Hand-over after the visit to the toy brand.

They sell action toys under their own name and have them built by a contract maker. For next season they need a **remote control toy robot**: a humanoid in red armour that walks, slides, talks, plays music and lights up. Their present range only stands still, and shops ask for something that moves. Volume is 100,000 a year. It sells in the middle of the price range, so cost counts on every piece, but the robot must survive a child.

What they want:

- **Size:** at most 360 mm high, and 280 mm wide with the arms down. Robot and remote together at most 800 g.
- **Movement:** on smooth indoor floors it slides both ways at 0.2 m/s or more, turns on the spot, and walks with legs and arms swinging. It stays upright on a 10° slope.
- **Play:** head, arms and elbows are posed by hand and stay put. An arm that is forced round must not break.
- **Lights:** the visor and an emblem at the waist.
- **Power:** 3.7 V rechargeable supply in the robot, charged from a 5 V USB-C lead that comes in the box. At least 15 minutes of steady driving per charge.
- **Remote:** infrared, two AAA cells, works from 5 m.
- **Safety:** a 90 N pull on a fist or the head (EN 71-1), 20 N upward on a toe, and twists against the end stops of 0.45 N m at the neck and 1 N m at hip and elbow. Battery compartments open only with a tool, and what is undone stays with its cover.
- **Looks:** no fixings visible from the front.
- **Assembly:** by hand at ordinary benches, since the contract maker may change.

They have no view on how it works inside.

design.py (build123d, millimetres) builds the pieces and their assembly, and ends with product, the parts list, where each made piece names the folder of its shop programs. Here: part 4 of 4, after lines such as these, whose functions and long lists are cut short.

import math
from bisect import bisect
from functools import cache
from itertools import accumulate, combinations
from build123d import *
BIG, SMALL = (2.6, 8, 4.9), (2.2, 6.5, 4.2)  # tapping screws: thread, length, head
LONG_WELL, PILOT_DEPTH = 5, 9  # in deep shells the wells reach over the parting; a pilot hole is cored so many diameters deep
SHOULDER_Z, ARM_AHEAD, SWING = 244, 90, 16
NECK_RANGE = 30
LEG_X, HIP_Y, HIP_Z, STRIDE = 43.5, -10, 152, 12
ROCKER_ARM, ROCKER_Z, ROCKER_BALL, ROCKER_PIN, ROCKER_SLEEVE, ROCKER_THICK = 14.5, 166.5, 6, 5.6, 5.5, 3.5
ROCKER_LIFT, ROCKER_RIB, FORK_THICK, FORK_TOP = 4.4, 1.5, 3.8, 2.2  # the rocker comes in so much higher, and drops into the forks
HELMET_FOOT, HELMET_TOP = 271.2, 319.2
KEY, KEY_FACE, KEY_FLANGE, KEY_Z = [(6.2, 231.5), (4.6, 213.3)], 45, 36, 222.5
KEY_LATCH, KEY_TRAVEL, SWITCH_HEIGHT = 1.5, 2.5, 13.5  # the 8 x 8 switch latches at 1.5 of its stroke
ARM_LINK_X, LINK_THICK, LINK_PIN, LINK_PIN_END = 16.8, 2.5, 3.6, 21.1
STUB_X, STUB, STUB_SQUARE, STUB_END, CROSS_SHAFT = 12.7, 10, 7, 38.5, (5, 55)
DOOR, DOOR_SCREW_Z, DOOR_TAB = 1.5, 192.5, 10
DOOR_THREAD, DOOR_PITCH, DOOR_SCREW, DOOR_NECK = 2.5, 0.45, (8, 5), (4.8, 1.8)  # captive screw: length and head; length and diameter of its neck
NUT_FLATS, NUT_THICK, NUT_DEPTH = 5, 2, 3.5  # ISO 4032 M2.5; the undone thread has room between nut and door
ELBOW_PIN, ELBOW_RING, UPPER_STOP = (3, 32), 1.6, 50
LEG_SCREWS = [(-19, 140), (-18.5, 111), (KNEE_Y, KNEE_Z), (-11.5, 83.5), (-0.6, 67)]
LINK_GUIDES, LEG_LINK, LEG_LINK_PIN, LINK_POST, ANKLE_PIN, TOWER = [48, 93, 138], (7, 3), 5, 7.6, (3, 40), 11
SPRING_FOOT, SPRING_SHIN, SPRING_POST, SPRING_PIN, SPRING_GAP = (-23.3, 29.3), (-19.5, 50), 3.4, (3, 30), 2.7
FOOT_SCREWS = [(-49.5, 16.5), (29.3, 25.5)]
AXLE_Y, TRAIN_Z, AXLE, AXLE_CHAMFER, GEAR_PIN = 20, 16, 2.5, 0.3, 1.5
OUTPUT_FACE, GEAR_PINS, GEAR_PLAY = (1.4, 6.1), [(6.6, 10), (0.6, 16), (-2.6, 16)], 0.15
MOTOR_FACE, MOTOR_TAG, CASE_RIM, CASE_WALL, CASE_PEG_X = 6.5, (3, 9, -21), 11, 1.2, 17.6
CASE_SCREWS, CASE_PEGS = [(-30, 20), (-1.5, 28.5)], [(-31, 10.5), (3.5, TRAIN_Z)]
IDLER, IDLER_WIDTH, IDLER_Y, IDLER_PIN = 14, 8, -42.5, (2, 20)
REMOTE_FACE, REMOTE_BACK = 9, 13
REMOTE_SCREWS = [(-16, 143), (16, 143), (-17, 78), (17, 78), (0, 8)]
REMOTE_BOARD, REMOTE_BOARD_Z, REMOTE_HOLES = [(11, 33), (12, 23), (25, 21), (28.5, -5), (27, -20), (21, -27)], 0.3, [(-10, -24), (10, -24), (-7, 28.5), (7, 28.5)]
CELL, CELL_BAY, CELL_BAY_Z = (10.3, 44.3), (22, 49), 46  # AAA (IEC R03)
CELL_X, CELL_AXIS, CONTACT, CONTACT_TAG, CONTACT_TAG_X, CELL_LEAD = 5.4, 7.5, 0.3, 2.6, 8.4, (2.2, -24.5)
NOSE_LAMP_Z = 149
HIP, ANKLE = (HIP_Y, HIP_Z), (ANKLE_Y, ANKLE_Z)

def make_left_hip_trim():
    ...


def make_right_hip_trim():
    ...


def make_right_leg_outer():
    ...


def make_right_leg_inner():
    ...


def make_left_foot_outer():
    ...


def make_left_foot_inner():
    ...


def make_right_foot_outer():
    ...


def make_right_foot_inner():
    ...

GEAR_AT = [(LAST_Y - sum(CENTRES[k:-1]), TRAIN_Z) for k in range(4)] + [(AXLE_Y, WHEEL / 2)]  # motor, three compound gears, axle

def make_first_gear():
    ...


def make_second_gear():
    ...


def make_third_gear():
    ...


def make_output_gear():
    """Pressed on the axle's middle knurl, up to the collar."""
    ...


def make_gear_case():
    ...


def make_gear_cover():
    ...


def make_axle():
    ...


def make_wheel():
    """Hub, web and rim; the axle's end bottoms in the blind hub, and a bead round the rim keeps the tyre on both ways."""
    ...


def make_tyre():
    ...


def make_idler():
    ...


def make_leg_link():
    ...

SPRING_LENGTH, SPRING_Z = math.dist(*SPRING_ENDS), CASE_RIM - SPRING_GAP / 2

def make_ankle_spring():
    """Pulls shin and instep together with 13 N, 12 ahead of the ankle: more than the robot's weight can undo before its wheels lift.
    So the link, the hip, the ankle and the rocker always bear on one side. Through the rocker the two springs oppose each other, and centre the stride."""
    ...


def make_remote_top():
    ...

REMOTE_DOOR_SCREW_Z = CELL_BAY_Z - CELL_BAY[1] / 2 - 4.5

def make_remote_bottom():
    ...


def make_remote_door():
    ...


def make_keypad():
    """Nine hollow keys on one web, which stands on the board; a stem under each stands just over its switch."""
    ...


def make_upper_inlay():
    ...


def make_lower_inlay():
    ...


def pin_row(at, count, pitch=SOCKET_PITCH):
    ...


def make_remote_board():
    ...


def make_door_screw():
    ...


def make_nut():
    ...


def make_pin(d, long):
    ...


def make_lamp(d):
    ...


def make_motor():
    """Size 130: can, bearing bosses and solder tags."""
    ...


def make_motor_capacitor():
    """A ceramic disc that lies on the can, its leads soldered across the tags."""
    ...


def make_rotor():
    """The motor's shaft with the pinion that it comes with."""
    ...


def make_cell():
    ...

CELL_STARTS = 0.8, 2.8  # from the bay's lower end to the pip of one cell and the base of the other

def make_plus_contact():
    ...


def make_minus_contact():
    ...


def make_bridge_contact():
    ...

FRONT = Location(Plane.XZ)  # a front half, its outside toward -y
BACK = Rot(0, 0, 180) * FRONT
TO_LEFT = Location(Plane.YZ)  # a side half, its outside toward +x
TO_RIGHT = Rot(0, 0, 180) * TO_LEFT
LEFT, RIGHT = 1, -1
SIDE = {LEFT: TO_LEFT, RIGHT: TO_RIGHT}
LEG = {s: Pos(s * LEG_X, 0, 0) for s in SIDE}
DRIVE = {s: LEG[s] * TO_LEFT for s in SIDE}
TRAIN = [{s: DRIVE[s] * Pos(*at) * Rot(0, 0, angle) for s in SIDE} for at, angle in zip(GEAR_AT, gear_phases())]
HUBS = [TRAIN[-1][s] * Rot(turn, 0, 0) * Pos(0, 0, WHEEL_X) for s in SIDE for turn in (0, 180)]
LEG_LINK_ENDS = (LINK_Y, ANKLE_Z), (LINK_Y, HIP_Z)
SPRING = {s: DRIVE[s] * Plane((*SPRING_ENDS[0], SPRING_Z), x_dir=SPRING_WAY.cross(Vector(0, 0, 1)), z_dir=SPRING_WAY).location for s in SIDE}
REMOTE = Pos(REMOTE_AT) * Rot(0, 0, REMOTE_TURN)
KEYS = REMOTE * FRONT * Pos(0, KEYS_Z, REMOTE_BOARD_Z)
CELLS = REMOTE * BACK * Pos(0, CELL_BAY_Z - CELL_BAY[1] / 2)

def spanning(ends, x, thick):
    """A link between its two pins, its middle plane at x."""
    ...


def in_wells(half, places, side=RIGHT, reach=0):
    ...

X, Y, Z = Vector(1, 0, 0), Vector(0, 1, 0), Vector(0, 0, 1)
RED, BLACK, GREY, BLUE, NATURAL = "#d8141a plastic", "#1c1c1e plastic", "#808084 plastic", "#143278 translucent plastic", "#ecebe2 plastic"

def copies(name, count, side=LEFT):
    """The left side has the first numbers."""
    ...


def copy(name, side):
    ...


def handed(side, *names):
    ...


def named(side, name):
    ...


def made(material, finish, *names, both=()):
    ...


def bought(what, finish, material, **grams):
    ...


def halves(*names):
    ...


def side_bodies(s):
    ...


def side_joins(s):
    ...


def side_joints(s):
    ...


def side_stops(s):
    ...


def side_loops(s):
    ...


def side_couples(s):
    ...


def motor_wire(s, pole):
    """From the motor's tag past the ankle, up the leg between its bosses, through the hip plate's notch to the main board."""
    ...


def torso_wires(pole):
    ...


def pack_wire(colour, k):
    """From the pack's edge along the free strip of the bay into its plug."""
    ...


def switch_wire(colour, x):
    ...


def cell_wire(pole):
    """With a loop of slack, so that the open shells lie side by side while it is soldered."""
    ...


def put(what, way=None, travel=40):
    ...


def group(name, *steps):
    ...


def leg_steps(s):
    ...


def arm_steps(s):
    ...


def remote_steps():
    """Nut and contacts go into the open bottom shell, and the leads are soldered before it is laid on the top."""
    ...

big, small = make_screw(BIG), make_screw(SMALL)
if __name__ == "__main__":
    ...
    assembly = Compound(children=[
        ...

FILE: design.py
        LEG[RIGHT] * TO_RIGHT * make_right_leg_outer(),  # Right leg outer-1
        LEG[RIGHT] * TO_LEFT * make_right_leg_inner(),  # Right leg inner-1
        *[at * big for s in SIDE for at in in_wells(LEG[s] * SIDE[-s], LEG_SCREWS, s, LONG_WELL)],  # Leg screw
        LEG[LEFT] * TO_LEFT * make_left_hip_trim(),  # Left hip trim-1
        LEG[RIGHT] * TO_RIGHT * make_right_hip_trim(),  # Right hip trim-1
        *[spanning(LEG_LINK_ENDS, s * LEG_X, LEG_LINK[1]) * make_leg_link() for s in SIDE],  # Leg link
        *[SPRING[s] * make_ankle_spring() for s in SIDE],  # Ankle spring
        *[DRIVE[s] * Pos(*SPRING_SHIN, -SPRING_PIN[1] / 2) * make_pin(*SPRING_PIN) for s in SIDE],  # Spring pin
        *[DRIVE[s] * Pos(*ANKLE, -ANKLE_PIN[1] / 2) * make_pin(*ANKLE_PIN) for s in SIDE],  # Ankle pin
        LEG[LEFT] * TO_LEFT * make_left_foot_outer(),  # Left foot outer-1
        LEG[LEFT] * TO_RIGHT * make_left_foot_inner(),  # Left foot inner-1
        LEG[RIGHT] * TO_RIGHT * make_right_foot_outer(),  # Right foot outer-1
        LEG[RIGHT] * TO_LEFT * make_right_foot_inner(),  # Right foot inner-1
        *[at * big for s in SIDE for at in in_wells(LEG[s] * SIDE[-s], FOOT_SCREWS, s)],  # Foot screw
        *[DRIVE[s] * make_gear_case() for s in SIDE],  # Gear case
        *[DRIVE[s] * make_gear_cover() for s in SIDE],  # Gear cover
        *[DRIVE[s] * Pos(*at, CASE_RIM + 1.4) * small for s in SIDE for at in CASE_SCREWS],  # Gear case screw
        *[DRIVE[s] * Pos(*GEAR_AT[0], MOTOR_FACE) * make_motor() for s in SIDE],  # Motor
        *[DRIVE[s] * Pos(*GEAR_AT[0], MOTOR_FACE) * make_motor_capacitor() for s in SIDE],  # Motor capacitor
        *[TRAIN[0][s] * Pos(0, 0, MOTOR_FACE) * make_rotor() for s in SIDE],  # Rotor
        *[DRIVE[s] * Pos(*GEAR_AT[1], GEAR_PINS[0][0]) * make_pin(GEAR_PIN, GEAR_PINS[0][1]) for s in SIDE],  # Short gear pin
        *[DRIVE[s] * Pos(*GEAR_AT[k + 1], GEAR_PINS[k][0]) * make_pin(GEAR_PIN, GEAR_PINS[k][1]) for s in SIDE for k in (1, 2)],  # Long gear pin
        *[TRAIN[1][s] * make_first_gear() for s in SIDE],  # First gear
        *[TRAIN[2][s] * make_second_gear() for s in SIDE],  # Second gear
        *[TRAIN[3][s] * make_third_gear() for s in SIDE],  # Third gear
        *[TRAIN[4][s] * make_output_gear() for s in SIDE],  # Output gear
        *[TRAIN[4][s] * make_axle() for s in SIDE],  # Axle
        *[hub * make_wheel() for hub in HUBS],  # Wheel
        *[hub * make_tyre() for hub in HUBS],  # Tyre
        *[DRIVE[s] * Pos(IDLER_Y, IDLER / 2) * make_idler() for s in SIDE],  # Idler
        *[DRIVE[s] * Pos(IDLER_Y, IDLER / 2, -IDLER_PIN[1] / 2) * make_pin(*IDLER_PIN) for s in SIDE],  # Idler pin
        REMOTE * FRONT * make_remote_top(),  # Remote top-1
        REMOTE * BACK * make_remote_bottom(),  # Remote bottom-1
        *[at * small for at in in_wells(REMOTE * BACK, REMOTE_SCREWS)],  # Remote screw
        REMOTE * FRONT * make_keypad(),  # Keypad-1
        REMOTE * FRONT * make_upper_inlay(),  # Upper inlay-1
        REMOTE * FRONT * make_lower_inlay(),  # Lower inlay-1
        KEYS * make_remote_board(),  # Remote board-1
        *[KEYS * Pos(*at) * Rot(180, 0, 0) * small for at in REMOTE_HOLES],  # Remote board screw
        REMOTE * Pos(0, 0, NOSE_LAMP_Z) * make_lamp(5),  # Infrared lamp-1
        CELLS * make_plus_contact(),  # Plus contact-1
        CELLS * make_minus_contact(),  # Minus contact-1
        CELLS * Pos(0, CELL_BAY[1]) * Rot(0, 0, 180) * make_bridge_contact(),  # Bridge contact-1
        CELLS * Pos(-CELL_X, CELL_STARTS[0] + CELL[1], CELL_AXIS) * Rot(90, 0, 0) * make_cell(),  # Cell-1
        CELLS * Pos(CELL_X, CELL_STARTS[1], CELL_AXIS) * Rot(-90, 0, 0) * make_cell(),  # Cell-2
        REMOTE * BACK * Pos(0, CELL_BAY_Z, REMOTE_BACK) * make_remote_door(),  # Remote door-1
        REMOTE * BACK * Pos(0, REMOTE_DOOR_SCREW_Z, REMOTE_BACK + DOOR) * make_door_screw(),  # Door screw-2
        REMOTE * BACK * Pos(0, REMOTE_DOOR_SCREW_Z, REMOTE_BACK - NUT_DEPTH - NUT_THICK) * make_nut(),  # Door nut-2
    ])

    product = {
        "name": "Remote-controlled walking toy robot",
        "yearly": 100000,
        "pieces": {
            **made("ABS", RED, *halves("Helmet"), "Chest front", "Battery door", both=[*halves("armour", "forearm"), "leg outer", "leg inner", "foot outer", "foot inner"]),
            **made("ABS", BLACK, "Pelvis front", "Power key", "Upper inlay", "Lower inlay", "Well plug", both=[*halves("upper arm"), "collar", "vent", "fist", "hip trim", "hip plate"]),
            **made("ABS", GREY, "Bezel", "Remote top", "Remote door", both=[*halves("shield"), "chest plate"]),
            **made("PC", BLUE, "Visor", "Gem"),
            **made("acetal (POM)", NATURAL, "Rocker", "Leg link", "Arm link", "First gear", "Third gear", "Idler", both=["hip stub", "crank"]),
            **made("acetal (POM)", BLACK, "Gear case", "Gear cover"),
            **made("PA6", NATURAL, "Second gear", "Output gear", "Detent wheel"),
            **made("PP", BLACK, "Wheel"),
            **made("TPE", "black rubber", "Tyre"),
            **made("silicone", "#46bec3 plastic", "Keypad"),
            **made("cold-heading steel C10C", "nickel", "Axle"),
            **made("spring steel", "zinc steel", "Ankle spring"),
            **made("FR4", "green plastic", "Main board", "Switch board", "Remote board"),
            "Back shell": {"folder": "back_shell", "material": "ABS", "finish": RED, "set": True},
            "Remote bottom": {"folder": "remote_bottom", "material": "ABS", "finish": GREY, "set": True},
            "Leaf": {"folder": "leaf", "material": "acetal (POM)", "finish": NATURAL, "flexible": True},
            **{f"{name} screw": {"bought": f"TAPPING {BIG[0]}x{BIG[1]}"} for name in ("Torso", "Stub", "Detent", "Leg", "Foot")},
            **{f"{name} screw": {"bought": f"TAPPING {SMALL[0]}x{SMALL[1]}"} for name in ("Helmet", "Switch board", "Main board", "Armour", "Upper arm", "Forearm", "Shield", "Gear case", "Remote", "Remote board")},
            **{name: {"bought": f"ISO2338 {d}x{long}"} for name, (d, long) in {"Cross shaft": CROSS_SHAFT, "Elbow pin": ELBOW_PIN, "Ankle pin": ANKLE_PIN, "Spring pin": SPRING_PIN, "Idler pin": IDLER_PIN, "Short gear pin": (GEAR_PIN, GEAR_PINS[0][1]), "Long gear pin": (GEAR_PIN, GEAR_PINS[1][1])}.items()},
            "Door screw": {"bought": "captive pan head screw M2.5 x 8, necked shank, cross recess", "finish": "zinc steel", "material": "steel", "grams": 0.4,
                           "threads": [{"male": True, "d": DOOR_THREAD, "pitch": DOOR_PITCH, "from": (0, 0, -DOOR_NECK[0]), "to": (0, 0, -DOOR_SCREW[0])}]},
            "Door nut": {"bought": "ISO4032 M2.5"},
            "Neck ring": {"bought": "ORING 10x2"},
            "Elbow ring": {"bought": "ORING 3x2"},
            "Cell": {"bought": "CELL AAA"},
            **bought("brushed DC motor, size 130, 3.7 V 10000 rpm, with 8-tooth pinion of module 0.5", "zinc steel", "steel", Motor=16, Rotor=0.7),
            **bought("ceramic disc capacitor 100 nF 50 V", "#c8822d plastic", "ceramic", Motor_capacitor=0.1),
            **bought("latching push switch 8 x 8, two poles, 30 V 0.3 A", BLACK, "PA6", Power_switch=0.5, Switch_plunger=0.1),
            **bought("blue LED, 5 mm, milky diffused lens that glows all round, 3 V 20 mA", "clear", "epoxy", Head_lamp=0.3),

            **bought("blue LED, 3 mm, 3 V 20 mA", "clear", "epoxy", Gem_lamp=0.15),
            **bought("red LED, 3 mm, 2 V 20 mA", "clear", "epoxy", Charge_lamp=0.15),
            **bought("infrared LED, 5 mm, 940 nm, 1.3 V 100 mA", "clear", "epoxy", Infrared_lamp=0.3),
            **bought("infrared receiver TSOP38238, 38 kHz, 2.5 to 5.5 V", BLACK, "epoxy", Receiver=0.3),
            **bought("speaker 27 mm, 8 ohm 1 W", "zinc steel", "steel", Speaker=5),
            **bought("Li-ion battery 3.7 V 500 mAh, flat, 10 C (5 A), with protection board and thermistor", "aluminium", "lithium polymer", Battery_pack=12),
            **bought("self-adhesive foam pad 25 x 20 x 2", BLACK, "EVA foam", Foam_pad=0.1),
            **bought("JST PH socket B2B-PH-K, 2 A", NATURAL, "PA6", Socket=0.15),
            **bought("JST PH plug PHR-2, 2 A", NATURAL, "PA6", Plug=0.1),
            **bought("JST PH socket B4B-PH-K, 2 A", NATURAL, "PA6", Wide_socket=0.25),
            **bought("JST PH plug PHR-4, 2 A", NATURAL, "PA6", Wide_plug=0.2),
            **bought("JST PH socket B5B-PH-K, 2 A a contact, 4 A on doubled contacts", NATURAL, "PA6", Pack_socket=0.3),
            **bought("JST PH plug PHR-5, 2 A a contact, 4 A on doubled contacts", NATURAL, "PA6", Pack_plug=0.25),
            **bought("USB-C receptacle, upright, 10 high, six power pins, 5 V 3 A", "nickel", "stainless steel", Charging_socket=0.8),
            **bought("AAA battery contact, button", "nickel", "spring steel", Plus_contact=0.2),
            **bought("AAA battery contact, spring", "nickel", "spring steel", Minus_contact=0.3),
            **bought("AAA battery contact, button and spring", "nickel", "spring steel", Bridge_contact=0.6)},
        "bodies": {
            "torso": ["Back shell-1"],
            "head": ["Helmet front-1", "Helmet back-1", "Visor-1", *copies("Helmet screw", 3)],
            "power key": ["Power key-1", "Switch plunger-1"],
            "rocker": ["Rocker-1"],
            **side_bodies(LEFT), **side_bodies(RIGHT)},
        "joins": [
            ["Visor-1", "Helmet front-1", "glue"], ["Bezel-1", "Pelvis front-1", "glue"], ["Foam pad-1", "Battery door-1", "glue"],
            ["Power key-1", "Switch plunger-1", "press"],  # a push fit; its flange keeps the key in the chest
            ["Gem lamp-1", "Pelvis front-1", "glue"], ["Speaker-1", "Back shell-1", "glue"], ["Back shell-1", "Door nut-1", "stake"], ["Remote bottom-1", "Door nut-2", "stake"],
            ["Power switch-1", "Switch board-1", "solder"], ["Receiver-1", "Switch board-1", "solder"], ["Infrared lamp-1", "Remote board-1", "solder"],
            *([socket, "Main board-1", "solder"] for socket in (*copies("Socket", 5), "Wide socket-1", "Pack socket-1", "Charging socket-1", "Charge lamp-1")),
            *([plug, socket, "press"] for plug, socket in zip((*copies("Plug", 5), "Wide plug-1", "Pack plug-1"), (*copies("Socket", 5), "Wide socket-1", "Pack socket-1"))),  # keyed, with a friction lock
            *([f"{name} inlay-1", "Remote top-1", "glue"] for name in ("Upper", "Lower")),
            *([f"{name} contact-1", "Remote bottom-1", "press"] for name in ("Plus", "Minus", "Bridge")),  # their tags have barbs, which aren't drawn
            *side_joins(LEFT), *side_joins(RIGHT)],
        "joints": [
            {"name": "neck", "type": "hinge", "on": "torso", "moves": "head", "at": (0, 0, HELMET_FOOT), "axis": Z, "range": [-NECK_RANGE, NECK_RANGE], "holds_by": ["Neck ring-1", "Helmet front-1"]},  # the ring is greased, and holds 35 mN m
            {"name": "power key", "type": "slide", "on": "torso", "moves": "power key", "at": (0, -KEY_FLANGE, KEY_Z), "axis": Y, "range": [0, KEY_TRAVEL], "holds_by": ["Power switch-1", "Switch plunger-1"]},
            *side_joints(LEFT), *side_joints(RIGHT),
            {"name": "rocker", "type": "hinge", "on": "torso", "moves": "rocker", "at": (0, HIP_Y, ROCKER_Z), "axis": Z, "range": [-STRIDE, STRIDE]}],
        "stops": [
            *({"joint": "neck", "at": end, "between": ["Helmet back-1", "Back shell-1"]} for end in (-NECK_RANGE, NECK_RANGE)),
            {"joint": "power key", "at": 0, "between": ["Power key-1", "Chest front-1"]},
            {"joint": "power key", "at": KEY_TRAVEL, "between": ["Power key-1", "Power switch-1"]},
            *side_stops(LEFT), *side_stops(RIGHT)],
        "loops": [*side_loops(LEFT), *side_loops(RIGHT)],
        "couples": [
            # A ball in a fork at each end of the rocker: the ratio is 1 within 3%
            {"follows": "rocker", "drive": "left hip", "ratio": -1, "between": ["Rocker-1", "Left hip stub-1"]},
            {"follows": "right hip", "drive": "rocker", "ratio": 1, "between": ["Right hip stub-1", "Rocker-1"]},
            *side_couples(LEFT), *side_couples(RIGHT)],
        "bends": [[copy("Leaf", s), copy("Detent wheel", s)] for s in SIDE],
        "springs": [{"copy": copy("Ankle spring", s), "from": [named(s, "foot"), SPRING[s].position], "to": [named(s, "leg"), (SPRING[s] * Pos(0, 0, SPRING_LENGTH)).position]} for s in SIDE],
        # The motor gives 1 mN m at 10,000 rpm and 3.6 stalled; four stages of 50:1 in all pass on 60%.
        "drives": [{"joint": named(s, "axle"), "by": [copy("Motor", s), copy("Rotor", s)], "rated": 0.03, "peak": 0.11, "speed": 1200} for s in SIDE],
        "rolls": {"along": -Y, "wheels": [wheel for s in SIDE for wheel in ([named(s, "axle"), *copies("Tyre", 2, s)], [named(s, "idler"), copy("Idler", s)])]},
        # Robot rail: 3.7 V from the 10 C pack, 1.4 A at the rated load and 3.7 A at most (both motors stalled, and the speaker), on doubled 2 A contacts;
        #   through a resettable fuse and two MOSFETs side by side on the main board. The power switch works their gates through the four-core lead (10 mA), and so cuts everything.
        #   Left and right motor: a bridge of four MOSFETs each, a 2 A plug and a pair of wires down each leg; 0.55 A rated, 1.6 A stalled; 100 nF across the tags and across the socket.
        #     The controller reads a shunt in each bridge and switches a motor off after 0.3 s over 0.8 A; a stalled one draws 1 A even from an empty pack.
        #     It holds the speed to 0.25 m/s by the pulse width, and starts, stops and reverses on ramps of 0.6 s (0.04 g; the robot rears at 0.16 g). A bridge that is off coasts.
        #   Speaker: between the voice chip's two bridge outputs, 0.5 W. Head and gem lamp: a controller pin each, 11 and 6 mA. Controller and receiver: behind RC filters; the receiver's signal is in the four-core lead.
        # Charging rail: 5 V from the USB-C socket in the back, 0.25 A through a charger that watches the pack's thermistor; it holds the robot off and lights the red lamp meanwhile. The door stays shut.
        #   The USB lead in the box isn't drawn
        # Remote rail: 3 V from two AAA cells, 70 mA in pulses through a transistor to the infrared lamp.
        "cables": [
            *(motor_wire(s, pole) for s in SIDE for pole in (1, -1)), *torso_wires(1), *torso_wires(-1),
            *(pack_wire(colour, k) for k, colour in enumerate(("black", "black", "white", "red", "red"))),
            *(switch_wire(colour, x) for colour, (x, _) in zip(("orange", "red", "white", "black"), pin_row((0, 0), 4))),
            cell_wire(1), cell_wire(-1)],
        "order": [
            *leg_steps(LEFT), *leg_steps(RIGHT), *arm_steps(LEFT), *arm_steps(RIGHT),
            group("legs", put("@left leg"), put("Cross shaft-1", -X, 60), put("@right leg", -X)),
            group("main board", put("Main board-1"), put([*copies("Socket", 5), "Wide socket-1"], -Y, 10), put(["Pack socket-1", "Charging socket-1"], Y, 10), put("Charge lamp-1", Y, 10)),
            group("switch board", put("Switch board-1"), put(["Power switch-1", "Switch plunger-1"], -Y, 10), put("Receiver-1", -Y, 10)),
            group("pelvis", put("Pelvis front-1"), put("Gem lamp-1", Y)),
            group("chest", put("Chest front-1"), put([trim for s in SIDE for trim in handed(s, "collar", "vent", "chest plate")], -Y), put("Power key-1", Y, 50), put("@switch board", Y, 50), put(copies("Switch board screw", 2), Y)),
            group("face", put("Helmet front-1"), put("Visor-1", Y)),
            group("door", put("Battery door-1"), put("Foam pad-1", -Y, 10)),
            *remote_steps(),
            # The back shell lies in a nest, and takes the works one by one: legs, rocker, each arm, and last the links that join them.
            put("Back shell-1"), put("Door nut-1", -Y), put("Speaker-1", -Y), put("@main board", -Y), put(copies("Main board screw", 4), -Y),
            put("@legs", -Y, 90), put("Rocker-1", [ROCKER_LIFT * Z, -40 * Y]), *(put("@" + named(s, "arm"), -Y, 90) for s in SIDE),
            put([*copies("Plug", 5), "Wide plug-1"], -Y, 20), *(put(copy("Arm link", s), [(LINK_PIN_END - ARM_LINK_X + 0.2) * s * X, 11 * Z - 4 * Y, -40 * Y]) for s in SIDE), put("Head lamp-1", -Y),
            put("@pelvis", -Y, 60), put("@chest", -Y, 60), put(copies("Torso screw", 7), Y), put("Gem-1", -Y), put("Bezel-1", -Y),
            put("Neck ring-1", Z, 15), put("Helmet back-1", Y), put("@face", -Y), put(copies("Helmet screw", 3), Y),
            put("Battery pack-1", Y), put("Pack plug-1", Y, 15), put("@door", [-1.3 * Z, 20 * Y]), put("Door screw-1", Y),
            put("@remote", -X, 60)],
        "beside": ["Remote top-1"],
        "show": [
            {"move": {"power key": KEY_TRAVEL}, "seconds": 0.2},
            {"move": {"power key": KEY_LATCH}, "seconds": 0.1},
            {"light": True, "seconds": 0.3},
            # At full stride the body sinks by 2.6, with both soles level
            *({"move": {"left hip": way * STRIDE, "roll": 45 * (k + 1)}, "seconds": 0.6} for k, way in enumerate((-1, 1, -1, 1))),
            {"move": {"left hip": 0, "roll": 260, "neck": NECK_RANGE}, "seconds": 0.8},
            {"move": {"left shoulder": ARM_AHEAD, "right shoulder": ARM_AHEAD / 2, "left elbow": 60, "right elbow": 30, "neck": -NECK_RANGE}, "seconds": 1.1},
            {"move": {"left shoulder": 0, "right shoulder": 0, "left elbow": 0, "right elbow": 0, "neck": 0, "roll": 0}, "seconds": 1.2}],
        "spec": {
            "grams": 620,  # estimate: 520 g of robot, 100 g of remote with its cells
            "volts": 3.7,
            # The pull of the toy standard EN 71-1, a child's push on a toe, and its twist against each stop
            "loads": [{"on": "Left fist-1", "newtons": 90, "way": -Z}, {"on": "Helmet front-1", "newtons": 90, "way": Z}, {"on": "Left foot outer-1", "newtons": 20, "way": Z, "at": (LEG_X + 4, -58, 4)},
                      {"joint": "neck", "newton_metres": 0.45}, {"joint": "left hip", "newton_metres": 1}, {"joint": "left elbow", "newton_metres": 1}]},
    }
